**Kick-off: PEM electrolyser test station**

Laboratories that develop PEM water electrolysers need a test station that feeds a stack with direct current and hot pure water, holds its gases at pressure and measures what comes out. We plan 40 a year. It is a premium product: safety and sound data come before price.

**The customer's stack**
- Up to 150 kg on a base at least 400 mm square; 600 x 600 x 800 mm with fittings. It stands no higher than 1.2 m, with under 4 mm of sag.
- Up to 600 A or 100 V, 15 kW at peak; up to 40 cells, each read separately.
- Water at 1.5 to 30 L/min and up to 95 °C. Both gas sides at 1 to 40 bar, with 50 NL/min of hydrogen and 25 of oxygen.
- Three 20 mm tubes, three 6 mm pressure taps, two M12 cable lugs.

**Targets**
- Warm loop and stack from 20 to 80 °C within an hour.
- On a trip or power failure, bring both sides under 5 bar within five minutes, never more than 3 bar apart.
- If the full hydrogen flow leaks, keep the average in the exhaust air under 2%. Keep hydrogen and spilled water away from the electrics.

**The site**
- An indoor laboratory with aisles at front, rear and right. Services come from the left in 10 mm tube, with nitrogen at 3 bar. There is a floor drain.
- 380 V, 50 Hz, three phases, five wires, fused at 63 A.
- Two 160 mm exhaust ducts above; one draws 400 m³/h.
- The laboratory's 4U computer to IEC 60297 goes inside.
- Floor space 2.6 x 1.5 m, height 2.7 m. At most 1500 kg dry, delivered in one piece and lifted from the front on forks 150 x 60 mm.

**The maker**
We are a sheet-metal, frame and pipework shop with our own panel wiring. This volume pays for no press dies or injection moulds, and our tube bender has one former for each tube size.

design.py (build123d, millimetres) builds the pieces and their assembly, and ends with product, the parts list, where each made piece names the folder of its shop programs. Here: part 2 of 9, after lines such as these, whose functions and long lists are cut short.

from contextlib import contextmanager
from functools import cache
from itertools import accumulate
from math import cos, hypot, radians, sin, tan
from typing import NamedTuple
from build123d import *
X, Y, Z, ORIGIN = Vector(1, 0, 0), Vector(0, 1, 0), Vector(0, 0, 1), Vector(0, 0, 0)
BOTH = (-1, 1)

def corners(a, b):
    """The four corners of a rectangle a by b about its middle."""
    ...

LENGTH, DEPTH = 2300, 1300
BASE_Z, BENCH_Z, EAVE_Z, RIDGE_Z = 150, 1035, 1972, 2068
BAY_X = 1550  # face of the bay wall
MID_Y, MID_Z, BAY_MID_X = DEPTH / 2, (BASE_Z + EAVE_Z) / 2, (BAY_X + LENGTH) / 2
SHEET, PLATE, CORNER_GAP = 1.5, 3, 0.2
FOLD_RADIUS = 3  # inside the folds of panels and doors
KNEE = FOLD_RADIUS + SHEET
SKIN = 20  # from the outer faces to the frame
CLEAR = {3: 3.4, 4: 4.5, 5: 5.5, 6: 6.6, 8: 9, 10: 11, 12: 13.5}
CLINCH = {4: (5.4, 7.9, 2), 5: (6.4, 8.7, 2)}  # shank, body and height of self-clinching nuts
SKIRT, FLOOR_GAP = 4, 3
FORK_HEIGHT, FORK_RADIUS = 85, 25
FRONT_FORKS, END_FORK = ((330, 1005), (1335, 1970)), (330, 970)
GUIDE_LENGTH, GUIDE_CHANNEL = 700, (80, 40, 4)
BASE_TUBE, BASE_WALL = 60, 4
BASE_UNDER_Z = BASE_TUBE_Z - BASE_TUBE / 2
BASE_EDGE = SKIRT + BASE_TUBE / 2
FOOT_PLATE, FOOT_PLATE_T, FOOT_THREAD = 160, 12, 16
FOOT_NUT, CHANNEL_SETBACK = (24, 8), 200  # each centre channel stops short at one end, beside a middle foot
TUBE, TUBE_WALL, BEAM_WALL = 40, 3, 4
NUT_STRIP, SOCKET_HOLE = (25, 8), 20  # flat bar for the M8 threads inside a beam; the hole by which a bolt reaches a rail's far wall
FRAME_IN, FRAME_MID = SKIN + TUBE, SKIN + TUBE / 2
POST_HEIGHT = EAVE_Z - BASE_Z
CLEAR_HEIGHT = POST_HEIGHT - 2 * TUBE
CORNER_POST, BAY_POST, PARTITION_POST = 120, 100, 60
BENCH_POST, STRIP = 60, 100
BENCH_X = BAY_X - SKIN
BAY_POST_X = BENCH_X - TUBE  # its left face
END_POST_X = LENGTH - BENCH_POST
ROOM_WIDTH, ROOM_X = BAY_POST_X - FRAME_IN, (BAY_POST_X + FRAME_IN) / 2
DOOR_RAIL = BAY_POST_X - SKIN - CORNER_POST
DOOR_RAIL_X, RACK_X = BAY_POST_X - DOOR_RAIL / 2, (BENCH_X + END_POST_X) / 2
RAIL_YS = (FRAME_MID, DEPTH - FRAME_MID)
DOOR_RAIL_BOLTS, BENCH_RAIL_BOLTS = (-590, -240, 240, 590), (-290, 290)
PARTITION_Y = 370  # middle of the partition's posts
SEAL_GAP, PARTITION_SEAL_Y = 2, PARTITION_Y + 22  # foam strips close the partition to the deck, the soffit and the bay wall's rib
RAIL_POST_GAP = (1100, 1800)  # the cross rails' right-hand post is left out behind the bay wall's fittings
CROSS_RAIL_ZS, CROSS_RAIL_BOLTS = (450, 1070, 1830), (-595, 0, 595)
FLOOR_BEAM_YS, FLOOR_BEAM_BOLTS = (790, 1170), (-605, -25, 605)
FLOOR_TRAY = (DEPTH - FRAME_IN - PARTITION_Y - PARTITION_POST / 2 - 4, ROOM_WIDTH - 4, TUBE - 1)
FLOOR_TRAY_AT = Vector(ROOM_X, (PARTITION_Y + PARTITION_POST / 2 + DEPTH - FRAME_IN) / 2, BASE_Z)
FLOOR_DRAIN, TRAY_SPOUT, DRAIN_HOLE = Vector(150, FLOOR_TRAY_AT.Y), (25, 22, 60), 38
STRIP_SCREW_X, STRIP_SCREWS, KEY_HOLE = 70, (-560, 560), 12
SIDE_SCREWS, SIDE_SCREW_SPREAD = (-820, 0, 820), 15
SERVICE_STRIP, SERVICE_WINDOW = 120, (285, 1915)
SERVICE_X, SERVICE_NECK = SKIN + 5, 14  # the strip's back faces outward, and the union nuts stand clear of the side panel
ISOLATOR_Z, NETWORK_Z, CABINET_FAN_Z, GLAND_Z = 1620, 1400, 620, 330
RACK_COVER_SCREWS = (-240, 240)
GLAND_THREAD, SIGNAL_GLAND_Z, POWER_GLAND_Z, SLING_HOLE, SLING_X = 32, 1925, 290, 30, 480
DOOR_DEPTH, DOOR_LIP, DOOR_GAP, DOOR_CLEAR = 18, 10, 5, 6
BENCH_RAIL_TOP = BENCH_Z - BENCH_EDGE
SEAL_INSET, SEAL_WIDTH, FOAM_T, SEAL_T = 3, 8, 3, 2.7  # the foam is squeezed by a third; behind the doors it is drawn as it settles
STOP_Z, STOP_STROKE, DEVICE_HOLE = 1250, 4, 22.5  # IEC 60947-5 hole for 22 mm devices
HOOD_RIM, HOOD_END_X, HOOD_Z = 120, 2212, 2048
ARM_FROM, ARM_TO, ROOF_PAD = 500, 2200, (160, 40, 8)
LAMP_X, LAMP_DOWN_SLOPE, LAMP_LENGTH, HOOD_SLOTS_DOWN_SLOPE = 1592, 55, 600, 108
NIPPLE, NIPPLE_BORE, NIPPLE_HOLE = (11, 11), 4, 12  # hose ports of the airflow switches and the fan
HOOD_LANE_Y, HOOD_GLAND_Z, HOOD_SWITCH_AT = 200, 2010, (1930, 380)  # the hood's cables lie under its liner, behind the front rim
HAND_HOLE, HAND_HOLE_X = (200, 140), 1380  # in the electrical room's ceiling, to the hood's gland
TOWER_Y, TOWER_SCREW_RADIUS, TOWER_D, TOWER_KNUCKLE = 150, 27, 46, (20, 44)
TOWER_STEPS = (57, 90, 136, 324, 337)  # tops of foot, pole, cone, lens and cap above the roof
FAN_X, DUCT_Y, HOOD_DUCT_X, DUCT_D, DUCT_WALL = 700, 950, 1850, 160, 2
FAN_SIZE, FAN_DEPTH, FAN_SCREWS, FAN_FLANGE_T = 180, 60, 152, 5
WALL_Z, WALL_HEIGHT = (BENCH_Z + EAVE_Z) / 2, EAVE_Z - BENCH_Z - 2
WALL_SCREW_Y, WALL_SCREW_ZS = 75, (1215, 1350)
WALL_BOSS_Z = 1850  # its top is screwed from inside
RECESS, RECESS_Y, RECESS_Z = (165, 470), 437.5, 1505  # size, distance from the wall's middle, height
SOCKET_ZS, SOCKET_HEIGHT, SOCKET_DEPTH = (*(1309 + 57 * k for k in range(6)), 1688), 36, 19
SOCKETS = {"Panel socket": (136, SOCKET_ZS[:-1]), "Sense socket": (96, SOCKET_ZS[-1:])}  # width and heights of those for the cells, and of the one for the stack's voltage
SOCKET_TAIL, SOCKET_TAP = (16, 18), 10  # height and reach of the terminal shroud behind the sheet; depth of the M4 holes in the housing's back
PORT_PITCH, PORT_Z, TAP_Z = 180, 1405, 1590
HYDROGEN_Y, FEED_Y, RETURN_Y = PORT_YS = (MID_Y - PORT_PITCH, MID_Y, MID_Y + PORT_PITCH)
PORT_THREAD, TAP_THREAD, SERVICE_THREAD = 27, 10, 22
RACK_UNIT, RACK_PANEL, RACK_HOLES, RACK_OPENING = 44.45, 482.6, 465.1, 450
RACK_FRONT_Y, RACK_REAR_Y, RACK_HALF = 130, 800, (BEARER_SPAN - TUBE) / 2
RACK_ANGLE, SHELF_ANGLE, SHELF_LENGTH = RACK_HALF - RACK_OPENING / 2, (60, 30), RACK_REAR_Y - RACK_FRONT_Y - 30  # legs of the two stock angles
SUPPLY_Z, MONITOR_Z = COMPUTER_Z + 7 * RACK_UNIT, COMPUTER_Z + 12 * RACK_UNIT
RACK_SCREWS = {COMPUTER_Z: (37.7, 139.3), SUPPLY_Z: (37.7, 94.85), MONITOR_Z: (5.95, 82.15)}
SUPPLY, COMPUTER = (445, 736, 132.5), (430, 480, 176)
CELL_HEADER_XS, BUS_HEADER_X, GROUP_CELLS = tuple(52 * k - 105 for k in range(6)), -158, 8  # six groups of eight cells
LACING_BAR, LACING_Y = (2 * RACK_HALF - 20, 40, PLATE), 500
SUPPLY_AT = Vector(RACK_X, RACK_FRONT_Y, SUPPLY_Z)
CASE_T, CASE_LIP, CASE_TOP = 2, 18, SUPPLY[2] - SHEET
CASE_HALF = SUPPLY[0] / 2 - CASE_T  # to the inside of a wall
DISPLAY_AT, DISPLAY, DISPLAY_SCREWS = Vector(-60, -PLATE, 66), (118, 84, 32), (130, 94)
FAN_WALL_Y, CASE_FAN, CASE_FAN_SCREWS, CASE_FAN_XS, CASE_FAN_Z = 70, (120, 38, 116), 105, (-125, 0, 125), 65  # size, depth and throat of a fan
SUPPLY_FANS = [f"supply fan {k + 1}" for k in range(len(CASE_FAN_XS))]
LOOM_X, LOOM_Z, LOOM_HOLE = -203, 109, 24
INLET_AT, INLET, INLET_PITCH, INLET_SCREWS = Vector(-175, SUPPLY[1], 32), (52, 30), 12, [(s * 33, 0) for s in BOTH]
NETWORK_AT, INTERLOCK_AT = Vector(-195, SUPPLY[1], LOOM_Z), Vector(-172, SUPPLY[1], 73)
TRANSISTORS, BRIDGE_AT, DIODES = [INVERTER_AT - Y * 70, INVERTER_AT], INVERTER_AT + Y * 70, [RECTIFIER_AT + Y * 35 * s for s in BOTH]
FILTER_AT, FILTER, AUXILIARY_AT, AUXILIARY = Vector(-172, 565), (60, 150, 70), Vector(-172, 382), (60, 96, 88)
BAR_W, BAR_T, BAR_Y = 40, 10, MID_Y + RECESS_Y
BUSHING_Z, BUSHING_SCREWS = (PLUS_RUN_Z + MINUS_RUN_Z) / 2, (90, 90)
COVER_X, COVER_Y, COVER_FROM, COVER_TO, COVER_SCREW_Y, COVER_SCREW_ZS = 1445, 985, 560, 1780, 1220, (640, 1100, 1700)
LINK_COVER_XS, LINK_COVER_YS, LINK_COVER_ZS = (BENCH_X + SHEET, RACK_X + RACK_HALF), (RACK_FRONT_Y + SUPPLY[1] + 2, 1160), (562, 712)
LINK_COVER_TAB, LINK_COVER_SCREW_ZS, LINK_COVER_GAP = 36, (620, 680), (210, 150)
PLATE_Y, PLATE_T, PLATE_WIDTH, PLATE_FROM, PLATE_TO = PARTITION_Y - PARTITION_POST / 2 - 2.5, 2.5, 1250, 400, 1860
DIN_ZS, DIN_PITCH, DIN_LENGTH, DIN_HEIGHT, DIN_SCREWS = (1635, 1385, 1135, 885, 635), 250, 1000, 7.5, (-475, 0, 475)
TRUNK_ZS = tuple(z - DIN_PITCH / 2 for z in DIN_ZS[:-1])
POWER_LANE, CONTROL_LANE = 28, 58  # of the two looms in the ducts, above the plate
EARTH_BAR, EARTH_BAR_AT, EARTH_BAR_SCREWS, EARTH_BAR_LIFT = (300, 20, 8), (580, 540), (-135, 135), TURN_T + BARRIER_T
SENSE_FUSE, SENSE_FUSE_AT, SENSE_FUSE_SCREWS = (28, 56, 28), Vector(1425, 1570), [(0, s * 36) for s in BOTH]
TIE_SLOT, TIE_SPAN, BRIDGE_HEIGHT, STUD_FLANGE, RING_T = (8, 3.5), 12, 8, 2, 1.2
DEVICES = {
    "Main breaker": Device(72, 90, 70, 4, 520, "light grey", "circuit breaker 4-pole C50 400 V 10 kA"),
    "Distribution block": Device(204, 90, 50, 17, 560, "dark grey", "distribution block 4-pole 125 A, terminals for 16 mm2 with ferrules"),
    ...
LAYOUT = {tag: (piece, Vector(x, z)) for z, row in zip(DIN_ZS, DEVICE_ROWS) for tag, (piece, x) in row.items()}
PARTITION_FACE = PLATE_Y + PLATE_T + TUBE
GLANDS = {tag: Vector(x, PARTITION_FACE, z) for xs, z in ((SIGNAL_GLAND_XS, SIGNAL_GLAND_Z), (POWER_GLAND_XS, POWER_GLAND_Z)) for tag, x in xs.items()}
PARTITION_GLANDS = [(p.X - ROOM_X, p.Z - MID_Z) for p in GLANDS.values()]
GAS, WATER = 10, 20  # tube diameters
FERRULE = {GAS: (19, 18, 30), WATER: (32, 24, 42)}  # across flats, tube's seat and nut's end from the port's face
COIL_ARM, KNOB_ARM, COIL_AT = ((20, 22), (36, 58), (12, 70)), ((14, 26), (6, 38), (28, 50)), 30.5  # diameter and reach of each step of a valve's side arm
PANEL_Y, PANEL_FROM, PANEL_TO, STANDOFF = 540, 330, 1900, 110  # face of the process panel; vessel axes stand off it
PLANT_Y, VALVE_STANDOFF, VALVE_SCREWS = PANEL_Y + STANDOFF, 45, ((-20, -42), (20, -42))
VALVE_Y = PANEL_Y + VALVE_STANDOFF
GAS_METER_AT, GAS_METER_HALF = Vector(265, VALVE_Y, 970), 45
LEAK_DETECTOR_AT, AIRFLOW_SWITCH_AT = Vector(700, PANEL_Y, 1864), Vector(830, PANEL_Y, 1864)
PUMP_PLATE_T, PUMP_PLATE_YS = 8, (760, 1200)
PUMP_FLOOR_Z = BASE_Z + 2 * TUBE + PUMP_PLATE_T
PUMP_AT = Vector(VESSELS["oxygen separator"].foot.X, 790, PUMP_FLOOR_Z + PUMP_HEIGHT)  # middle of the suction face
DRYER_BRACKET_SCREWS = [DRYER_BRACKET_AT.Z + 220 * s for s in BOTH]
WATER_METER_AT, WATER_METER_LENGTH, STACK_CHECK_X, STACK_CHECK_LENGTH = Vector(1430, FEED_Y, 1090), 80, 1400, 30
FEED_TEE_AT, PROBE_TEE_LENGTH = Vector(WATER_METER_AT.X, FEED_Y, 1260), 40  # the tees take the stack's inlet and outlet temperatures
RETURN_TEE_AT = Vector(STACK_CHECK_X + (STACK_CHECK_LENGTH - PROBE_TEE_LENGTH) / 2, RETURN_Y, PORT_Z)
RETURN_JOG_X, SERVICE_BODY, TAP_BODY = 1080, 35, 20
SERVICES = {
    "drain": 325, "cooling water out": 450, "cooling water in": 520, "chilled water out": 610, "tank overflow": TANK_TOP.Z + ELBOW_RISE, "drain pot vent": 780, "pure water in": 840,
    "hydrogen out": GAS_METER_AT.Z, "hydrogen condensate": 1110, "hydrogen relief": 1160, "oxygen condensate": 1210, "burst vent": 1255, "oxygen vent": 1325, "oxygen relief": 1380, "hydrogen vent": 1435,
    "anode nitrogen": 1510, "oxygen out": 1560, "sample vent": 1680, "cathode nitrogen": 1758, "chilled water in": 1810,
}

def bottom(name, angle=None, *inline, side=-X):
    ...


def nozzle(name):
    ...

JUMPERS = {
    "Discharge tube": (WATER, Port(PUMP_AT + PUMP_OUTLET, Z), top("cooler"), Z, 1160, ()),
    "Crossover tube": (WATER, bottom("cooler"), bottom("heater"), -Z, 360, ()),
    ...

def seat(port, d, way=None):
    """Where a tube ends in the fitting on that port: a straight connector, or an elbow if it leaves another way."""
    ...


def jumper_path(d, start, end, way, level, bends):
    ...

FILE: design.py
def main_paths():
    """The 20 mm tubes that take the next unit on their free end."""
    inner = FERRULE[WATER][1]
    wall_x, meter, check = BAY_X - SHEET - inner, Z * (WATER_METER_LENGTH / 2 + inner), STACK_CHECK_LENGTH / 2 + inner
    tee = PROBE_TEE_LENGTH / 2 + inner
    hot, wet, gas = (seat(nozzle(name), WATER) for name in ("heater", "oxygen separator", "hydrogen separator"))
    paths = {
        "Suction tube": [seat(bottom("oxygen separator"), WATER), (PUMP_AT.X, PLANT_Y, PUMP_AT.Z), PUMP_AT - Y * inner],
        "Heater outlet tube": [hot, (WATER_METER_AT.X, FEED_Y, hot.Z), WATER_METER_AT - meter],
        "Meter link tube": [WATER_METER_AT + meter, FEED_TEE_AT - Z * tee],
        "Stack feed tube": [FEED_TEE_AT + Z * tee, (FEED_TEE_AT.X, FEED_Y, PORT_Z), (wall_x, FEED_Y, PORT_Z)],
        "Stack return tube": [wet, (RETURN_JOG_X, wet.Y, wet.Z), (RETURN_JOG_X, RETURN_Y, PORT_Z), RETURN_TEE_AT - X * tee],
        "Wet hydrogen tube": [gas, (gas.X, HYDROGEN_Y, gas.Z), (gas.X + 80, HYDROGEN_Y, PORT_Z), (STACK_CHECK_X - check, HYDROGEN_Y, PORT_Z)],
        "Port tube": [(STACK_CHECK_X + check, HYDROGEN_Y, PORT_Z), (wall_x, HYDROGEN_Y, PORT_Z)],  # a second one follows the return line's tee
    }
    return {name: (WATER, [Vector(p) for p in path]) for name, path in paths.items()}


TUBES = main_paths() | {name: (row[0], jumper_path(*row)) for name, row in JUMPERS.items()}  # diameter and corners of the centre line


CLAMPED = {  # the long tubes in front of the clamp post and behind it, by the service ports that they run level with
    -1: {"cooling water out": "Coolant return tube", "cooling water in": "Coolant feed tube", "oxygen out": "Oxygen outlet tube",
         "chilled water out": "Chilled return tube", "oxygen condensate": "Oxygen condensate tube"},
    1: {"oxygen vent": "Oxygen vent tube", "anode nitrogen": "Nitrogen tube", "cathode nitrogen": "Purge link tube"},
}


# Cable ways, each from the mounting plate outward: ties, glands and the corners between them


class Tie(NamedTuple):
    host: str  # the piece that has two slots there, or carries a welded bridge
    at: Vector
    up: Vector
    along: Vector


OUTLETS = {  # how a unit takes its cable, where in its own frame, and which way the cable leaves
    "Pressure transmitter": ("M12 4", Z * 74, Z), "Temperature probe": ("M12 4", Z * 55, Z), "Level switch": ("M12 4", Z * 55, Z), "Level probe": ("M12 4", Z * 98, Z),
    **dict.fromkeys(("Solenoid valve", "Fail-open valve"), ("M12 4", Vector(COIL_ARM[-1][1], 0, COIL_AT), X)),
    "Dew point probe": ("M12 4", Z * 62, Z), "Oxygen probe": ("M12 4", Z * 90, Z), "Leak probe": ("M12 4", Z * 55, Z), "Conductivity cell": ("M12 4", Vector(97, 0, 33), X),
    **dict.fromkeys(("Valve body", "Regulator body"), ("M12 4", Vector(57, -20, 170), X)),
    "Water flow meter": ("M12 4", Vector(0, 88, 50), Z), "Gas flow meter": ("M12 4", Z * 124, Z), "Gas analyser": ("M12 4", Vector(60, 0, -92), -Z),
    "Door sensor": ("M12 4", Z * 47, Z), "Stop contact block": ("screw", Vector(-15, 0, -30), -X), **dict.fromkeys(SOCKETS, ("solder", -Z * SOCKET_TAIL[1], -Z)),
    "Circulation pump": ("screw", Vector(65, 210, 85), X), "Makeup pump": ("screw", Vector(58, -84, 138), X), "Heating element": ("screw", Vector(65, 0, 78), X),
    "Current transducer": ("KK 4", Vector(-45, 0, -20), -X), "Tower cone": ("spring", Z * TOWER_STEPS[1], -Z), "Network socket": ("RJ45", -Z * 32, -Z),
    "Fan housing": ("lead", Vector(-65, -FAN_SIZE / 2, FAN_DEPTH / 2), -Y),
    "fan tap": ("fitting", Vector(-FAN_SIZE / 2 - NIPPLE[1], 0, FAN_DEPTH - 10), -X), "switch port": ("fitting", -Z * NIPPLE[1], -Z),
    "Hood lamp": ("M8 4", Vector(-LAMP_LENGTH / 2 - 8, 11, 9), -X), "Flame detector": ("M8 4", Vector(0, 25, 9), Y),
    **dict.fromkeys(("Hydrogen detector", "Airflow switch"), ("M8 4", Vector(0, 41, 9), Y)),
    **{name: ("ferrule", Vector(0, up * SENSE_FUSE[1] / 2, 14), Y * up) for name, up in (("fuse in", 1), ("Sense fuse", -1))},
    "supply mains": ("screw", Z * 10, Z), "supply network": ("RJ45", Z * 6, Z), "supply interlock": ("M12 4", Z * 12, Z),
    "Mains inlet": ("ferrule", -Z * 20, -Z), "Interlock socket": ("solder", -Z * 14, -Z), "Sink sensor": ("lead", Vector(-8, 0, 5), -X),
    "filter line": ("ferrule", Vector(0, FILTER[1] / 2, 22), Y), "filter load": ("ferrule", Vector(0, -FILTER[1] / 2, 52), -Y), "filter tap": ("ferrule", Vector(0, -FILTER[1] / 2, 22), -Y),
    "auxiliary in": ("ferrule", Vector(0, AUXILIARY[1] / 2, 22), Y), "auxiliary out": ("ferrule", Vector(AUXILIARY[0] / 2, 25, 35), X),
    "Transistor module": ("JST XH 5", Vector(26, 21, 33), Z), "Case fan housing": ("lead", Vector(0, 6 - CASE_FAN[2] / 2), -Z), "Shunt": ("lead", Vector(28, -BAR_W / 2, -BAR_T / 2), -Y),
    "display network": ("RJ45", Vector(-DISPLAY[0] / 2, 28, -21), -X), "display bus": ("pluggable 3.81 4", Vector(-DISPLAY[0] / 2, -10, -21), -X),
    "computer mains": ("C13", Vector(-165, COMPUTER[1], 140), Y), "computer network": ("RJ45", Vector(-105, COMPUTER[1], 140), Y),
}
SLOTTED = ("Process panel", "Pump plate", "Mounting plate", "Cable strip", "Lacing bar")
LANE, BOW = 8, 32  # from a plate to the cables on it, and to the corner where one turns away from it


def wet(x, z, along=None):
    """On the process panel: a corner, or a tie if the cables' way is given."""
    return Vector(x, PANEL_Y + LANE, z) if along is None else Tie("Process panel", Vector(x, PANEL_Y, z), Y, along)


def dry(x, z, along=None):
    """The same on the mounting plate and the cable strip beside it."""
    host = "Mounting plate" if x < ROOM_X + PLATE_WIDTH / 2 else "Cable strip"
    return Vector(x, PLATE_Y - LANE, z) if along is None else Tie(host, Vector(x, PLATE_Y, z), -Y, along)


def on_pump_plate(x):
    return Tie("Pump plate", Vector(x, 860, PUMP_FLOOR_Z), Z, Y)


def on_soffit(x, y, along=Y):
    return Tie("Soffit", Vector(x, y, EAVE_Z), -Z, along)


def in_hood(x, y=HOOD_LANE_Y, along=None):
    """The same as wet, under the hood's crown."""
    return Vector(x, y, HOOD_Z - BRIDGE_HEIGHT - 3) if along is None else Tie("Hood liner", Vector(x, y, HOOD_Z), -Z, along)


def on_divider(y, z, along=Y):
    return Tie("Divider", Vector(BENCH_X + SHEET, y, z), X, along)


def in_supply(*points):
    return [SUPPLY_AT + Vector(p) for p in points]


def on_case_wall(*ys):
    return [Tie("Supply chassis", SUPPLY_AT + Vector(-CASE_HALF, y, LOOM_Z), X, -Y) for y in ys]


def gland_piece(tag):
    return {"A7": "Six-hole gland", "X5": "Reducing gland", "X2": "Reducing gland"}.get(tag, "Cable gland")


def gland(tag):
    return Tie(gland_piece(tag), GLANDS[tag] - Y * 12, ORIGIN, Y)


def upper_gland(tag):
    """The cables of A4 and A7 part behind theirs."""
    behind = GLANDS[tag] + Y * 50
    return [GLANDS[tag] - Y * 90, gland(tag), Tie(None, behind, ORIGIN, Y) if tag in ("A4", "A7") else behind]


def lower_gland(tag):
    return [GLANDS[tag] - Y * 100, gland(tag)]


def down_lane(tag, x, *zs):
    """Through an upper gland, over the process panel's edge and down its face."""
    return [*upper_gland(tag), (x, PANEL_Y - 55, SIGNAL_GLAND_Z), wet(x, SIGNAL_GLAND_Z), *(wet(x, z, -Z) for z in (1790, *zs))]


def into_rack(z):
    """Round the partition post onto the divider."""
    return [(BAY_POST_X - 10, 305, z), (BAY_X + 5, 305, z), on_divider(440, z), on_divider(580, z)]


UTILITY_LANE = [*down_lane("A1", 156, 1480, 1340, 1170, 900), wet(156, 825), wet(215, 825, X)]
PURITY_LANE = [*down_lane("A1", 156, 1480, 1340), wet(156, 1250), wet(220, 1250, X), wet(320, 1250, X)]
DRAIN_LANE = [*UTILITY_LANE, wet(295, 825, X), wet(410, 825, X)]
HYDROGEN_LANE, OXYGEN_LANE, STACK_LANE = down_lane("A2", 622, 1700, 1610), down_lane("A3", 930, 1700, 1610), down_lane("A4", 1248, 1660)
FLOW_LANE = [*STACK_LANE, wet(1248, 1340, -Z)]
METER_LANE = [*HYDROGEN_LANE, wet(622, 1490, -Z), wet(622, 1340), wet(570, 1270), wet(570, 1210, -Z)]
WATER_LANE = down_lane("A5", 1388, 1480, 1170, 850, 520)
PROBE_LANE = [*WATER_LANE, wet(1388, 400, -Z), wet(1388, 345), wet(1295, 345, -X)]
CEILING_LANE = [*upper_gland("A7"), on_soffit(765, 620)]
HOOD_GLAND_AT = Vector(BAY_X, HOOD_LANE_Y, HOOD_GLAND_Z)
TAP_LANE = [*upper_gland("A4"), (1270, 440, SIGNAL_GLAND_Z - 30), Tie("Partition", Vector(1270, PARTITION_FACE + SHEET, 1780), Y, -Z)]
ROOF_LANE = [dry(620, 1800, Z), dry(620, 1880), (620, HOOD_LANE_Y, EAVE_Z - 14), *(on_soffit(x, HOOD_LANE_Y, X) for x in (720, 980, 1240)), (HAND_HOLE_X - 50, HOOD_LANE_Y, EAVE_Z - 14),
             HOOD_GLAND_AT - X * 120, Tie("Six-hole gland", HOOD_GLAND_AT + X * 12, ORIGIN, X)]
HOOD_LANE = [*ROOF_LANE, *(in_hood(x, along=X) for x in (1720, 1850, 1990))]
LEFT_LANE = [dry(295, 530), dry(230, 530, -X), dry(170, 530), dry(170, 590, Z)]
RACK_POWER_LANE = [dry(1040, 478, X), dry(1320, 478, X), *into_rack(478)]
RACK_SIGNAL_TIE = dry(1320, 520, X)
RACK_SIGNAL_LANE = [RACK_SIGNAL_TIE, *into_rack(535)]
SUPPLY_LANE = [*RACK_SIGNAL_LANE, on_divider(720, 535), on_divider(860, 535)]
CASE_LANE = [*on_case_wall(535, 420, 300, 215, 130), Tie(None, SUPPLY_AT + Vector(LOOM_X, FAN_WALL_Y - 12, LOOM_Z), ORIGIN, -Y)]
FLOOR_TIES = [Tie("Supply chassis", SUPPLY_AT + Vector(x - 42, 40, CASE_T), Z, X) for x in CASE_FAN_XS]
SOCKET_Y = MID_Y - RECESS_Y
WAYS = {
    "tank fill valve": [*UTILITY_LANE, wet(260, 825), (260, PANEL_Y + BOW, 715)],
    "tank level": [*DRAIN_LANE[:-1], wet(340, 825), (340, 720, 825), (340, 880, 865)],
    "coolant valve": [*DRAIN_LANE, wet(467, 825)],
    "drain pot level": [*DRAIN_LANE, wet(490, 825)],
    "letdown valve": [*DRAIN_LANE, wet(455, 825), (455, PLANT_Y, 795)],
    "drain valve": [*DRAIN_LANE, wet(558, 825, X), wet(645, 825), *(wet(645, z, -Z) for z in (780, 635, 490, 420)), (670, PANEL_Y + BOW, 370)],
    "hydrogen level": [*HYDROGEN_LANE, wet(622, 1560)],
    "hydrogen pressure": [*HYDROGEN_LANE, wet(622, 1545)],
    "hydrogen pot level": [*HYDROGEN_LANE[:-2], wet(622, 1750), wet(560, 1750, -X), wet(470, 1750, -X), wet(420, 1750), wet(420, 1875, Z), wet(420, 1925)],
    "hydrogen pot drain": [*HYDROGEN_LANE, wet(622, 1490, -Z), wet(622, 1420), wet(530, 1420)],
    "hydrogen vent": [*HYDROGEN_LANE, wet(622, 1490, -Z), wet(622, 1435), (555, 600, 1435)],
    "hydrogen valve": METER_LANE,
    "hydrogen flow": [*METER_LANE, wet(570, 1170), wet(490, 1170, -X), wet(345, 1170, -X), (GAS_METER_AT.X, VALVE_Y, 1180)],
    "hydrogen purity": [*PURITY_LANE, (375, VALVE_Y, 1250)],
    "dew point": [*PURITY_LANE, wet(465, 1250, X), (525, VALVE_Y, 1250)],
    "oxygen level": [*OXYGEN_LANE, wet(930, 1560)],
    "oxygen pressure": [*OXYGEN_LANE, wet(930, 1545)],
    "anode purge valve": [*OXYGEN_LANE, wet(930, 1500), wet(760, 1500, -X), wet(690, 1500)],
    "oxygen pot level": [*OXYGEN_LANE[:-2], wet(930, 1750), wet(1000, 1750, X), wet(1130, 1750, X), wet(1190, 1750), wet(1190, 1875, Z), wet(1190, 1925)],
    "oxygen pot drain": [*OXYGEN_LANE, wet(930, 1470), wet(1010, 1420)],
    "oxygen vent": [*OXYGEN_LANE, wet(930, 1485), wet(1000, 1455), (1085, 590, 1450)],
    "analyser": [*OXYGEN_LANE, wet(930, 1510)],
    "cathode tap": [*TAP_LANE, (1270, 440, TAP_Z)],
    "cathode purge valve": [*TAP_LANE, (1270, 420, 1685)],
    "feed tap": [*STACK_LANE, wet(1248, 1610), (1248, FEED_Y, TAP_Z)],
    "return tap": [*STACK_LANE, wet(1248, 1615), (1230, RETURN_Y, 1600)],
    "water flow": [*FLOW_LANE, wet(1248, 1265, -Z), wet(1248, 1210)],
    "feed temperature": [*FLOW_LANE, wet(1248, 1300), (1235, 590, FEED_TEE_AT.Z)],
    "return temperature": [*WATER_LANE[:-3], wet(1388, 1440), (RETURN_TEE_AT.X, 590, PORT_Z)],
    "oxygen valve": [*down_lane("A5", 1388), wet(1388, 1655), (1457, 565, 1655)],
    "cooler temperature": [*PROBE_LANE, wet(1250, 345)],
    "water leak": [*PROBE_LANE[:-2], wet(1388, 350), (1388, 640, 365)],
    "loop conductivity": [*PROBE_LANE, wet(1150, 345, -X), wet(1000, 345, -X), wet(915, 345)],
    "resin conductivity": [*PROBE_LANE[:-2], wet(1388, 335), (1380, 760, PUMP_FLOOR_Z + 20), on_pump_plate(1378), (1427, 970, 290)],
    **{name: [*upper_gland("A7"), (p.X, PANEL_Y - 50, EAVE_Z - 10), (p.X, PANEL_Y + 9, EAVE_Z - 10)] for name, p in (("leak detector", LEAK_DETECTOR_AT), ("airflow", AIRFLOW_SWITCH_AT))},
    "airflow hose": [AIRFLOW_SWITCH_AT - Y * 60, (875, PANEL_Y - 60, EAVE_Z - 11), on_soffit(875, 740), (875, DUCT_Y, EAVE_Z - FAN_DEPTH + 10)],
    "extraction fan": CEILING_LANE,
    "rear door": [*CEILING_LANE, (765, 700, 1955), (570, 790, 1955), on_soffit(570, 980)],
    "front door": [(845, 200, 1830)],
    "inner lamp": [*ROOF_LANE, HOOD_GLAND_AT + X * 75, (LAMP_X + 11, 280, HOOD_Z - 9)],
    "hood detector": [*HOOD_LANE[:-2], in_hood(1810), in_hood(1810, 420, Y)],
    "tower": [*HOOD_LANE[:-2], in_hood(1770), *((BAY_MID_X - x, TOWER_Y, 1995) for x in (60, 0)), Tie("Tower gland", Vector(BAY_MID_X, TOWER_Y, HOOD_Z - 14), ORIGIN, Z)],
    "hood airflow": [*HOOD_LANE[:-1], in_hood(HOOD_SWITCH_AT[0])],
    "flame detector": [*HOOD_LANE, in_hood(2040), in_hood(2040, 420, Y)],
    "outer lamp": [*HOOD_LANE, (2140, HOOD_LANE_Y, 2020)],
    "makeup pump": [*lower_gland("X2"), (750, 700, POWER_GLAND_Z), on_pump_plate(750), (750, 990, PUMP_FLOOR_Z + BOW), (750, 1006, PUMP_FLOOR_Z + 273)],
    "circulation pump": [*lower_gland("X5"), (995, 700, POWER_GLAND_Z), on_pump_plate(1005), (1005, 985, PUMP_FLOOR_Z + BOW), (1005, 1000, PUMP_FLOOR_Z + 185)],
    "heater": [*lower_gland("X6"), (1080, 460, POWER_GLAND_Z), (1345, 590, POWER_GLAND_Z), (1345, 590, 400), wet(1345, 540, Z), wet(1345, 900, Z), wet(1345, 980)],
    "supply mains": [dry(830, 478), *RACK_POWER_LANE, on_divider(720, 478), on_divider(860, 478), (1550, 965, 478), SUPPLY_AT + INLET_AT + Y * 99],
    "computer mains": [dry(905, 478), *RACK_POWER_LANE, (1555, 730, 440), (1720, 730, 400)],
    "computer network": [dry(1225, 520), *RACK_SIGNAL_LANE, (1560, 690, 530), (1780, 690, 420)],
    "supply network": [dry(1255, 520), *SUPPLY_LANE, (1550, 935, 545), SUPPLY_AT + NETWORK_AT + Y * 72],
    "supply interlock": [dry(1160, 520), *SUPPLY_LANE, (1550, 950, 540), SUPPLY_AT + INTERLOCK_AT + Y * 98],
    "stack current": [dry(1160, 520), *SUPPLY_LANE, (BENCH_X + BOW, 950, 535), (1620, 997, 545), (1700, 999, 600)],
    "monitor bus": [dry(1160, 520), *RACK_SIGNAL_LANE[:-1], (1545, 540, 535), on_divider(540, 600, Z), on_divider(540, 740, Z), (1550, 550, 855), (RACK_X + BUS_HEADER_X, 560, 860)],
    "stack voltage": [dry(1160, 520), RACK_SIGNAL_TIE, dry(SENSE_FUSE_AT.X, 520), *(dry(SENSE_FUSE_AT.X, z, Z) for z in (700, 1000, 1250, 1460))],
    "sense leads": [(SENSE_FUSE_AT.X, y, SOCKET_ZS[-1]) for y in (SOCKET_Y, PLATE_Y - 14)],
    "cabinet fan": [*LEFT_LANE[:2], (150, 300, 480)],
    "stop button": [*LEFT_LANE, (170, PLATE_Y - BOW, 680), (155, FRAME_MID, 760), Tie("Corner post", Vector(SKIN + CORNER_POST, FRAME_MID, 850), X, Z), (185, 70, 1010),
                    Tie("Front left door", Vector(195, SHEET, 1170), Y, Z), (195, 25, STOP_Z), (320, 28, STOP_Z), Tie("Front left door", Vector(365, SHEET, STOP_Z), Y, X)],
    **{SUPPLY_FANS[k]: [*CASE_LANE, *in_supply((LOOM_X, 38, LOOM_Z), (LOOM_X, 40, 13)), *FLOOR_TIES[:k + 1], *in_supply((x, 40, 13))] for k, x in enumerate(CASE_FAN_XS)},
    **{f"gate driver {k + 1}": [*CASE_LANE[:4 - k], *in_supply((LOOM_X - 4, p.Y + 21, LOOM_Z), p + Vector(26, 21, 118))] for k, p in enumerate(TRANSISTORS)},
    "display network": [*CASE_LANE, *in_supply((LOOM_X, 18, LOOM_Z - 8))],
    "display bus": [*CASE_LANE, *in_supply((LOOM_X + 3, 30, LOOM_Z - 4), (-180, 18, 56))],
    "site network": [(415, 291, 1476), (415, 200, 1476), (150, 195, NETWORK_Z)],
}


def cell_way(k):
    """From a cell socket down the cable strip, and along the lacing bar to its header."""
    z, xs = SOCKET_ZS[k], [RACK_X + x for x in CELL_HEADER_XS[:k + 1]]
    lacing = [Tie("Lacing bar", Vector(x - 38, LACING_Y, MONITOR_Z + PLATE), Z, X) for x in xs]
    return [(1462, SOCKET_Y, z), (1462, PLATE_Y - BOW, z), *(dry(1462, level, -Z) for level in (1430, 1250, 1000) if level < z - 40), (1462, 315, 900), (BAY_X + 5, 305, 900),
            on_divider(430, 900), (BAY_X + 5, LACING_Y, 900), (1640, LACING_Y, 860), *lacing, (xs[-1], LACING_Y, MONITOR_Z + 12)]


WAYS |= {f"cell group {k + 1}": cell_way(k) for k in range(len(CELL_HEADER_XS))}
TIES = list({tuple(stop.at): stop for way in WAYS.values() for stop in way if isinstance(stop, Tie)}.values())


# The circuit on the mounting plate. A row of terminals is a device's tag with t for the top or b for the bottom row


class Link(NamedTuple):
    """Wires side by side, from terminals that follow one another to others that do."""

    nets: str
    start: str  # row and first terminal
    end: str
    mm2: float = 0.75
    amps: float = 0.1

    def pins(self):
        for k, net in enumerate(self.nets.split()):
            yield net, *((row, int(first) + k) for row, first in (self.start.split("."), self.end.split(".")))


def chain(nets, start, rows, first, mm2, amps):
    """A pair that enters each row at its terminal first, and goes on from the next two."""
    return [Link(nets, a, f"{row}.{first}", mm2, amps) for a, row in zip([start, *(f"{row}.{first + 2}" for row in rows)], rows)]


def phases(stage=""):
    return " ".join(f"{stage}L{k}" for k in (1, 2, 3))


DC24, BUS = "+24V 0V", "BUS_A BUS_B"
POWER_LINKS = [
    Link("0L1 0L2 0L3 0N", "X0t.1", "Q0b.1", 16, 40), Link("1L1 1L2 1L3 1N", "Q0t.1", "Q1t.1", 16, 40), Link("L1 L2 L3 N", "Q1b.1", "X1b.1", 16, 40),
    Link(phases(), "X1t.1", "F1t.1", 10, 27), Link(phases(2), "F1b.1", "K1t.1", 10, 27), Link(phases(16), "K1b.1", "R1b.1", 10, 27),  # DC supply
    Link(phases(3), "R1b.4", "X3t.1", 10, 27),  # its link charges through 44 ohm: 13 A at most, in 50 ms and without overshoot
    Link("L1 L2 L3 N", "X1t.4", "F2t.1", 4, 9), Link(phases(4), "F2b.1", "K2t.1", 2.5, 9), Link(phases(5), "K2b.1", "K5t.1", 2.5, 9),  # heater
    Link(phases(6), "K5b.1", "X6t.1", 2.5, 9),
    Link(phases(), "X1t.8", "F3t.1", 4, 2), Link(phases(7), "F3b.1", "K3t.1", 1.5, 2), Link(phases(8), "K3b.1", "T1t.1", 1.5, 2),  # circulation pump
    Link(phases(9), "T1b.1", "X5t.1", 1.5, 1.4),
    Link(phases(), "X1t.11", "F4t.1", 4, 0.6), Link(phases(10), "F4b.1", "K4t.1", 1.5, 0.6), Link(phases(11), "K4b.1", "X2t.1", 1.5, 0.6),  # make-up pump
    Link("L1 N", "X1t.14", "F5t.1", 4, 1.1), Link("12L1 12N", "F5b.1", "X4t.1", 1.5, 1.1),  # computer
    Link("L2 N", "X1t.16", "F6t.1", 4, 1.3), Link("13L2 13N", "F6b.1", "G1b.1", 1.5, 1.3),  # 24 V supply
    *(Link("PE", f"PE{k + 2}.1", end, mm2, 0) for k, (end, mm2) in enumerate(
        (("X0t.5", 16), ("X2t.4", 1.5), ("X3t.4", 10), ("X4t.3", 1.5), ("X5t.4", 1.5), ("X6t.4", 2.5), ("T1t.4", 2.5), ("G1b.3", 1.5), ("B2b.4", 1.5)))),
]
CONTROL_LINKS = [
    Link(DC24, "G1t.1", "F7b.1", 4, 13.4),
    *chain(DC24, "F7t.1", ["A0t"], 1, 0.75, 1.7), *chain(DC24, "F7t.3", ["A6b", "A2b", "A1b"], 1, 0.75, 4.5), *chain(DC24, "F7t.5", ["A5b", "A4b", "A3b"], 1, 0.75, 3.7),
    *chain(DC24, "F7t.7", ["A8b", "A7b"], 1, 0.75, 2.7), *chain(DC24, "F7t.9", ["B3t", "B2t", "B1t"], 1, 0.75, 0.3), *chain(DC24, "F7t.11", ["A9t", "X8t"], 1, 0.75, 0.6),
    *chain(BUS, "A0t.3", ["A1b", "A2b", "A6b", "A7b", "A3b", "A4b", "A5b"], 5, 0.25, 0.05), Link(BUS, "A5b.7", "X8t.3", 0.25, 0.05),
    Link("STOP11 STOP12 STOP21 STOP22", "X7t.1", "A8b.5"), Link("GAS1 GAS2", "A7b.9", "A8b.9"), Link("INHIBIT1 INHIBIT2", "A8b.14", "X8t.9"),
    Link("SAFE24", "A8b.11", "A0b.1", amps=1), Link("TORQUE_OFF", "A8b.12", "T1t.7"), Link("TRIPPED", "A8b.13", "A0t.5"),  # SAFE24 feeds the PLC's contacts for the four coils
    # The instruments' own limit outputs pass by feed-through terminals to the safety relay, which also watches the PLC and the two main contactors
    Link("HYDROGEN_LEVEL_OK HYDROGEN_PRESSURE_OK", "A2b.9", "A8b.16"), Link("OXYGEN_LEVEL_OK OXYGEN_PRESSURE_OK ANALYSER_OK", "A3b.9", "A8b.18"), Link("WATCHDOG", "A0t.6", "A8b.21"),
    # All valves take their power through two contacts of the safety relay: on a trip drains and fill shut, and vents, nitrogen and coolant open, whatever the PLC does
    Link("+24V VALVES1", "A2b.12", "A8b.24", amps=2.8), Link("VALVES1", "A2b.14", "A1b.13", amps=1.6),
    Link("+24V VALVES2", "A3b.12", "A8b.26", amps=1.9), Link("VALVES2", "A3b.14", "A4b.13", amps=0.9), Link("VALVES2", "A4b.14", "A5b.13", amps=0.5),
    Link("FEEDBACK1", "A8b.22", "K1b.4"), Link("FEEDBACK2", "K1b.5", "K2b.4"), Link("FEEDBACK3", "K2b.5", "A8b.23"),
    Link("K1_COIL", "A0b.2", "K1t.4", amps=0.3), Link("K3_COIL", "A0b.4", "K3t.4", amps=0.2), Link("K4_COIL", "A0b.5", "K4t.4", amps=0.2),
    Link("HEAT", "A0b.3", "B3b.1", amps=0.2), Link("K2_COIL", "B3b.2", "K2t.4", amps=0.2), Link("CUTOUT1 CUTOUT2", "X6t.5", "B3b.3"),
    Link("HEAT_PULSE", "A0b.6", "K5t.4"), Link("PUMP_RUN PUMP_SPEED", "A0b.7", "T1t.8"), Link("CABINET_FAN_ON 0V", "A0b.9", "X7t.5", amps=1.3),
    *(Link("0V", a, b, amps=1) for a, b in zip(("F7b.4", "K4t.5", "T1t.10", "K3t.5", "K5t.5", "K2t.5"), ("K4t.5", "T1t.10", "K3t.5", "K5t.5", "K2t.5", "K1t.5"))),
    Link("+24V 0V STACK_CURRENT_OUT", "A0b.11", "X8t.5"), Link("DC+ DC-", "X8t.11", "B2b.1"), Link("INSULATION_OK", "B2b.3", "A0b.14"),
    Link("SENSE+ SENSE-", "X8t.13", "B1b.1"), Link("STACK_VOLTS", "B1b.3", "A0b.15"),
    Link("LAN", "A0bj.19", "A9tj.8", 0),  # j: an RJ45 socket in that row
]


def row_pins(links):
    """The terminals that these links take in each row."""
    rows = {}
    for _, *ends in (wire for link in links for wire in link.pins()):
        for row, number in ends:
            rows.setdefault(row, set()).add(number)
    return {row: sorted(numbers) for row, numbers in rows.items()}


def terminal(row, number):
    """Its mouth, in the mounting plate's frame."""
    piece, place = LAYOUT[row[:2]]
    return place + DEVICES[piece].mouth(1 if row[2] == "t" else -1, number)


def duct_entries(links):
    """From where the wires of each row, and those of the earth bar, head for their duct."""
    entries = {row: terminal(row, (pins[0] + pins[-1]) / 2) for row, pins in row_pins(links).items() if row[:2] in LAYOUT}
    return entries | ({"PE": Vector(EARTH_BAR_AT[0], DIN_ZS[-1] + 50, POWER_LANE)} if links is POWER_LINKS else {})


def duct_level(point):
    return min(TRUNK_ZS, key=lambda z: abs(z - point.Y))


# Features


def plane_at(origin, way=Z, x=None):
    """The plane at origin that faces that way; on an upright one, y is up."""
    if x is None:
        x = X if abs(way.Z) > 0.99 else Z.cross(way)
    return Plane(Vector(origin), x_dir=x, z_dir=way)


def at(origin, way=Z, x=None):
    return Location(plane_at(origin, way, x))


def block(x0, x1, y0, y1, z0, z1, mode=Mode.ADD):
    with Locations(((x0 + x1) / 2, (y0 + y1) / 2, (z0 + z1) / 2)):
        Box(abs(x1 - x0), abs(y1 - y0), abs(z1 - z0), mode=mode)


def boss(points, way, d, length, mode=Mode.ADD):
    with Locations(*(at(point, way) for point in points)):
        Cylinder(d / 2, length, align=(Align.CENTER, Align.CENTER, Align.MIN), mode=mode)


def drill(points, way, d, depth):
    boss(points, way, d, depth, Mode.SUBTRACT)


def pierce(points, way, d, reach):
    """Holes that run this far to both sides of their points."""
    drill([Vector(point) - way * reach for point in points], way, d, 2 * reach)


def tip_edges(builder, t):
    """The two corners, through the sheet, of the end that lies furthest along x."""
    return builder.edges().filter_by(lambda edge: abs(edge.length - t) < 0.01).sort_by(Axis.X)[-2:]


def midplane(sketch, half, mode=Mode.ADD):
    """Extrudes a sketch this far to both sides."""
    way = sketch.faces()[0].normal_at()
    return extrude(Pos(way * -half) * sketch, 2 * half, dir=way, mode=mode)

def hexagon(point, way, flats, length, mode=Mode.ADD):
    with BuildSketch(plane_at(point, way)) as outline:
        RegularPolygon(flats / 2, 6, major_radius=False)
    extrude(outline.sketch, length, dir=way, mode=mode)


def outline(points, radii=(), plane=Plane.XY):
    """A polygon; radii lists (corner, radius) for the corners that are rounded."""
    with BuildSketch(plane) as sketch:
        with BuildLine():
            Polyline(*points, close=True)
        make_face()
        for corner, radius in radii:
            fillet(sketch.vertices().sort_by_distance(Vector(corner))[0], radius)
    return sketch.sketch


def rounded(width, height, radius, points=((0, 0),), plane=Plane.XY):
    with BuildSketch(plane) as sketch:
        with Locations(*points):
            RectangleRounded(width, height, radius)
    return sketch.sketch


def window(width, height, radius, points=((0, 0),), reach=SHEET, plane=Plane.XY):
    midplane(rounded(width, height, radius, points, plane), reach, mode=Mode.SUBTRACT)


def tie_slots(host, place, slot=TIE_SLOT, span=TIE_SPAN):
    """Two slots for each cable tie on the plate that stands at this place."""
    slots = [place.inverse() * at(tie.at, tie.up, tie.along) * Pos(0, s * span / 2) for tie in TIES if tie.host == host for s in BOTH]
    with Locations(*slots):
        Box(*slot, 2 * PUMP_PLATE_T, mode=Mode.SUBTRACT)


def network_jacks(*mouths):
    """RJ45 to IEC 60603-7, with the comb of its contacts."""
    with Locations(*mouths):
        block(-6, 6, -4.2, 2, -14, 0, Mode.SUBTRACT)
        block(-6, 6, 2, 4.2, -1.5, 0, Mode.SUBTRACT)


def turned(*profile):
    """A turned body about z from its (radius, z) corners."""
    revolve(outline(profile, plane=Plane.XZ), Axis.Z)


def parallel(points, t):
    """The line that runs t to the left of points."""
    points = [Vector(p) for p in points]
    left = [Z.cross((b - a).normalized()) for a, b in zip(points, points[1:])]
    return [p + (a + b) * (t / (1 + a.dot(b))) for p, a, b in zip(points, left[:1] + left, left + left[-1:])]


def folded(points, t, plane=Plane.XY, radius=None):
    """Section of a folded sheet: one face follows points, the metal lies to their left. The inner radius is t unless given."""
    radius = radius or t
    near, far, radii = [Vector(p) for p in points], parallel(points, t), []
    for a, b, c, other in zip(near, near[1:], near[2:], far[1:]):
        outer, inner = (b, other) if (b - a).cross(c - b).Z > 0 else (other, b)
        radii += [(outer, radius + t), (inner, radius)]
    return outline(near + far[::-1], radii, plane)


def channel(width, leg, t, plane=Plane.XY, radius=None):
    """Section of a folded channel with its back on the x axis."""
    return folded([(-width / 2, leg), (-width / 2, 0), (width / 2, 0), (width / 2, leg)], t, plane, radius)


@cache
def pan(width, height, depth, lip=0):
    """A folded pan with its outer face on z = 0, four walls toward -z, relieved corners and, if given, return lips."""
    wall_end = depth - KNEE if lip else depth
    with BuildPart() as body:
        block(KNEE - width / 2, width / 2 - KNEE, KNEE - height / 2, height / 2 - KNEE, -SHEET, 0)
        for start, half, length, between in ((0, width / 2, height, False), (90, height / 2, width, True)):
            wall_half = length / 2 - between * (SHEET + CORNER_GAP)
            line = [(-lip, -depth), (0, -depth)] if lip else [(0, -depth)]
            with BuildPart(mode=Mode.PRIVATE) as flange:
                midplane(folded([*line, (0, 0), (-2 * KNEE, 0)], SHEET, Plane.XZ, FOLD_RADIUS), length / 2 - KNEE)
                block(-SHEET, 0, -wall_half, wall_half, -wall_end, -KNEE)
                if lip and between:  # the lip stops short of the punch that folds the next wall
                    with Locations(*((0, s * length / 2, -depth) for s in BOTH)):
                        Box(2 * lip, 2 * (depth + lip), 2 * KNEE, mode=Mode.SUBTRACT)
            with PolarLocations(half, 2, start):
                add(flange.part)
    return body.part


def box_tube(length, way, width=TUBE, height=TUBE, wall=TUBE_WALL):
    """Box section about its middle; width lies level, and along x on a post."""
    with BuildSketch(plane_at(ORIGIN, way)) as section:
        RectangleRounded(width, height, 1.5 * wall)
        RectangleRounded(width - 2 * wall, height - 2 * wall, 0.5 * wall, mode=Mode.SUBTRACT)
    midplane(section.sketch, length / 2)


def plain_tube(length, way, *section):
    with BuildPart() as tube:
        box_tube(length, way, *section)
    return tube.part


def angle_section(along_x, along_y, t, plane=Plane.XY):
    """Stock angle with its heel on the origin."""
    return outline([(0, 0), (along_x, 0), (along_x, t), (t, t), (t, along_y), (0, along_y)], plane=plane)


def bush(d, bore, length):
    with BuildPart() as ring:
        boss([ORIGIN], Z, d, length)
        drill([ORIGIN], Z, bore, length)
    return ring.part


def flat_plate(width, height, t, holes, radius=2):
    """A cut plate on z = 0 about its middle; holes gives the places for each diameter."""
    with BuildPart() as plate:
        extrude(rounded(width, height, radius), t)
        for d, points in holes.items():
            drill(points, Z, d, t)
    return plate.part


# Base

BASE_BOLT_XS = [DOOR_RAIL_X + x for x in DOOR_RAIL_BOLTS] + [RACK_X + x for x in BENCH_RAIL_BOLTS]


def skirt(start, end, forks):
    with BuildPart() as plate:
        block(start, end, FLOOR_GAP, BASE_Z, -SKIRT, 0)
        for left, right in forks:
            window(right - left, 2 * FORK_HEIGHT, FORK_RADIUS, [((left + right) / 2, 0)], SKIRT)
    return plate.part


def make_long_skirt():
    return skirt(0, LENGTH, FRONT_FORKS)


def make_end_skirt():
    return skirt(SKIRT, DEPTH - SKIRT, [END_FORK])


def make_base_rail():
    with BuildPart() as rail:
        box_tube(LENGTH - 2 * SKIRT, X, BASE_TUBE, BASE_TUBE, BASE_WALL)
        # Holes in both walls, so that the rear rail is the front one turned over
        pierce([(x - LENGTH / 2, FRAME_MID - BASE_EDGE) for x in BASE_BOLT_XS], Z, CLEAR[8], BASE_TUBE)
    return rail.part


def make_base_cross_tube():
    return plain_tube(DEPTH - 2 * (SKIRT + BASE_TUBE), Y, BASE_TUBE, BASE_TUBE, BASE_WALL)


def fork_channel(length):
    """Stock channel with its back on the x axis."""
    height, flange, t = GUIDE_CHANNEL
    with BuildPart() as guide:
        block(-height / 2, height / 2, 0, flange, -length / 2, length / 2)
        block(t - height / 2, height / 2 - t, t, flange, -length / 2, length / 2, Mode.SUBTRACT)
    return guide.part


def make_centre_channel():
    return fork_channel(DEPTH - 2 * SKIRT - CHANNEL_SETBACK)


def make_fork_guide():
    return fork_channel(GUIDE_LENGTH)


def make_foot_plate():
    return flat_plate(FOOT_PLATE, FOOT_PLATE, FOOT_PLATE_T, {FOOT_THREAD: [ORIGIN]}, 8)


def make_base_deck():
    holes = [(x - LENGTH / 2, y - MID_Y) for x in BASE_BOLT_XS for y in RAIL_YS]
    return flat_plate(LENGTH - 2 * SKIRT, DEPTH - 2 * SKIRT, PLATE, {CLEAR[8]: holes, DRAIN_HOLE: [FLOOR_DRAIN - Vector(LENGTH / 2, MID_Y)]})


def make_levelling_foot():
    with BuildPart() as foot:
        turned((0, 0), (40, 0), (40, 8), (14, 20), (0, 20))
        hexagon(Z * 20, Z, 24, 12)
        boss([Z * 32], Z, FOOT_THREAD, 88)
        hexagon(Z * (BASE_UNDER_Z - FOOT_PLATE_T), -Z, *FOOT_NUT)  # its lock nut, tight against the foot plate
    return foot.part


# Frame


def make_corner_post():
    with BuildPart() as post:
        box_tube(POST_HEIGHT, Z, CORNER_POST)
        drill([(-CORNER_POST / 2, 0, z) for z in SIDE_SCREWS], X, 6, TUBE_WALL)
        for way, d in ((-Y, CLEAR[6]), (Y, KEY_HOLE)):  # the strip's screws bear on the outer wall and go in through the inner one
            drill([(STRIP_SCREW_X - SKIN - CORNER_POST / 2, 0, z) for z in STRIP_SCREWS], way, d, TUBE)
    return post.part


def bay_post(side):
    with BuildPart() as post:
        box_tube(POST_HEIGHT, Z, TUBE, BAY_POST)
        drill([(TUBE / 2, side * (BAY_POST / 2 - WALL_SCREW_Y), z - MID_Z) for z in WALL_SCREW_ZS], -X, 6, TUBE_WALL)
        for way, d in ((X, CLEAR[6]), (-X, KEY_HOLE)):
            drill([(0, side * (BAY_POST / 2 - WALL_SCREW_Y), WALL_BOSS_Z - MID_Z)], way, d, TUBE)
        if side > 0:
            drill([(-TUBE / 2, COVER_SCREW_Y - DEPTH + BAY_POST / 2, z - MID_Z) for z in COVER_SCREW_ZS], X, 5, TUBE_WALL)
    return post.part


def make_front_bay_post():
    return bay_post(-1)


def make_rear_bay_post():
    return bay_post(1)


def make_jamb():
    return plain_tube(CLEAR_HEIGHT, Z)


def make_lower_rail_post():
    return plain_tube(RAIL_POST_GAP[0] - BASE_Z - TUBE, Z)


def make_upper_rail_post():
    return plain_tube(EAVE_Z - TUBE - RAIL_POST_GAP[1], Z)


def make_dryer_post():
    with BuildPart() as post:
        box_tube(CLEAR_HEIGHT, Z, wall=BEAM_WALL)
        drill([(0, TUBE / 2, z - MID_Z) for z in DRYER_BRACKET_SCREWS], -Y, 6, BEAM_WALL)
    return post.part


def make_end_jamb():
    return plain_tube(BENCH_RAIL_TOP - BASE_Z - 2 * TUBE, Z)


def make_side_post():
    with BuildPart() as post:
        box_tube(CLEAR_HEIGHT, Z, TUBE, PARTITION_POST)
        drill([(-TUBE / 2, s * SIDE_SCREW_SPREAD, z) for s in BOTH for z in SIDE_SCREWS], X, 6, TUBE_WALL)
    return post.part


def make_partition_post():
    return plain_tube(CLEAR_HEIGHT, Z, TUBE, PARTITION_POST)


def make_bench_post():
    return plain_tube(BENCH_RAIL_TOP - DOOR_CLEAR - BASE_Z, Z, BENCH_POST, BENCH_POST)


def bolted_rail(length, xs):
    """Its bolts bear on the lower wall and go in through the upper one."""
    with BuildPart() as rail:
        box_tube(length, X)
        for way, d in ((-Z, CLEAR[8]), (Z, SOCKET_HOLE)):
            drill([(x, 0) for x in xs], way, d, TUBE)
    return rail.part


def make_door_rail():
    return bolted_rail(DOOR_RAIL, DOOR_RAIL_BOLTS)


def nut_strip(length, xs):
    width, t = NUT_STRIP
    with BuildPart() as strip:
        block(-length / 2, length / 2, -width / 2, width / 2, 0, t)
        drill([(x, 0) for x in xs], Z, 8, t)
    return strip.part


def make_base_rail_strip():
    return nut_strip(LENGTH - 2 * SKIRT, [x - LENGTH / 2 for x in BASE_BOLT_XS])


def make_cross_rail_strip():
    return nut_strip(ROOM_WIDTH, CROSS_RAIL_BOLTS)


def make_floor_beam_strip():
    return nut_strip(ROOM_WIDTH + 2 * TUBE, FLOOR_BEAM_BOLTS)


def make_hood_arm_strip():
    return nut_strip(ARM_TO - ARM_FROM, [DOOR_RAIL_X + x - (ARM_FROM + ARM_TO) / 2 for x in DOOR_RAIL_BOLTS[1:]])


def make_bench_rail():
    with BuildPart() as rail:
        add(bolted_rail(END_POST_X - BENCH_X, BENCH_RAIL_BOLTS))
        drill([(x, TUBE / 2) for x in RACK_COVER_SCREWS], -Y, 6, TUBE_WALL)
    return rail.part


def make_side_rail():
    return plain_tube(DEPTH - 2 * FRAME_IN, Y)


def make_bay_rail():
    return plain_tube(DEPTH - 2 * BAY_POST, Y)


def make_cross_rail():
    with BuildPart() as rail:
        box_tube(ROOM_WIDTH, X, wall=BEAM_WALL)
        drill([(x, -TUBE / 2) for x in CROSS_RAIL_BOLTS], Y, CLEAR[8], BEAM_WALL)
    return rail.part


def make_floor_beam():
    with BuildPart() as beam:
        box_tube(ROOM_WIDTH + 2 * TUBE, X, wall=BEAM_WALL)
        drill([(x, 0, TUBE / 2) for x in FLOOR_BEAM_BOLTS], -Z, CLEAR[8], BEAM_WALL)
    return beam.part


def make_partition():
    with BuildPart() as wall:
        add(pan(ROOM_WIDTH, POST_HEIGHT - 2 * SEAL_GAP, PARTITION_POST - TUBE))
        drill(PARTITION_GLANDS, -Z, GLAND_THREAD + 0.3, SHEET)  # gland holes M32
    return wall.part


def foam_strip(length):
    with BuildPart() as seal:
        block(-length / 2, length / 2, -SEAL_WIDTH / 2, SEAL_WIDTH / 2, 0, FOAM_T)
    return seal.part


def make_partition_seal():
    return foam_strip(ROOM_WIDTH)


def make_wall_seal():
    return foam_strip(WALL_HEIGHT - 2 * SHEET)


def make_divider():
    """Closes the wet room toward the rack; its origin is the middle of the window for the DC bars."""
    with BuildPart() as wall:
        block(PARTITION_Y - BAR_Y, DEPTH - FRAME_IN - 5 - BAR_Y, BASE_Z - BUSHING_Z, BENCH_RAIL_TOP - BUSHING_Z, 0, SHEET)
        window(66, 66, 5)
        drill(corners(*BUSHING_SCREWS), Z, CLEAR[5], SHEET)
        drill([(LINK_COVER_YS[1] + LINK_COVER_TAB / 2 - BAR_Y, z - BUSHING_Z) for z in LINK_COVER_SCREW_ZS], Z, CLINCH[5][0], SHEET)
    return wall.part


def make_service_strip():
    with BuildPart() as strip:
        midplane(channel(SERVICE_STRIP, FRAME_IN - SERVICE_X, PLATE), CLEAR_HEIGHT / 2)
        drill([(0, 0, z - MID_Z) for z in SERVICES.values()], Y, SERVICE_THREAD + 0.5, PLATE)
    return strip.part


def make_rack_angle():
    """Drilled alike from both ends, so that it serves either hand."""
    length = BENCH_RAIL_TOP - BASE_Z
    with BuildPart() as angle:
        extrude(angle_section(RACK_ANGLE, RACK_ANGLE, PLATE), length, dir=Z)
        for end, way in ((0, 1), (length, -1)):
            # M6 to IEC 60297
            drill([(RACK_HALF - RACK_HOLES / 2, 0, end + way * (z + up - BASE_Z)) for z, ups in RACK_SCREWS.items() for up in ups], Y, 6, PLATE)
            drill([(0, TUBE / 2, end + way * (z - BASE_Z)) for z in LINK_COVER_SCREW_ZS], X, 5, PLATE)
    return angle.part


def make_rack_shelf_angle():
    with BuildPart() as angle:
        midplane(angle_section(*SHELF_ANGLE, PLATE, Plane.XZ), SHELF_LENGTH / 2)
    return angle.part


def make_floor_tray():
    """A channel along y, which its two welded ends make watertight."""
    width, length, depth = FLOOR_TRAY
    with BuildPart() as tray:
        midplane(channel(width, depth, SHEET, Plane.XZ, FOLD_RADIUS), length / 2 - SHEET)
        drill([Y * (FLOOR_TRAY_AT.X - FLOOR_DRAIN.X)], Z, TRAY_SPOUT[1], SHEET)
    return tray.part


def make_floor_tray_end():
    width, _, depth = FLOOR_TRAY
    points = [(-width / 2, depth), (-width / 2, 0), (width / 2, 0), (width / 2, depth)]
    with BuildPart() as end:
        extrude(outline(points, [(p, KNEE) for p in points[1:3]]), SHEET, dir=-Z)
    return end.part


def make_tray_spout():
    return bush(*TRAY_SPOUT)


# Fixed panels


def make_corner_strip():
    with BuildPart() as strip:
        midplane(channel(STRIP, SKIN, SHEET, radius=FOLD_RADIUS), POST_HEIGHT / 2 - 0.5)
    return strip.part


def side_screws(span):
    """Screws of the left-hand panel that spans these y, in its own frame."""
    ys = [y for y in (*RAIL_YS, PARTITION_Y - SIDE_SCREW_SPREAD, PARTITION_Y + SIDE_SCREW_SPREAD) if span[0] < y < span[1]]
    return [(sum(span) / 2 - y, z) for y in ys for z in SIDE_SCREWS]
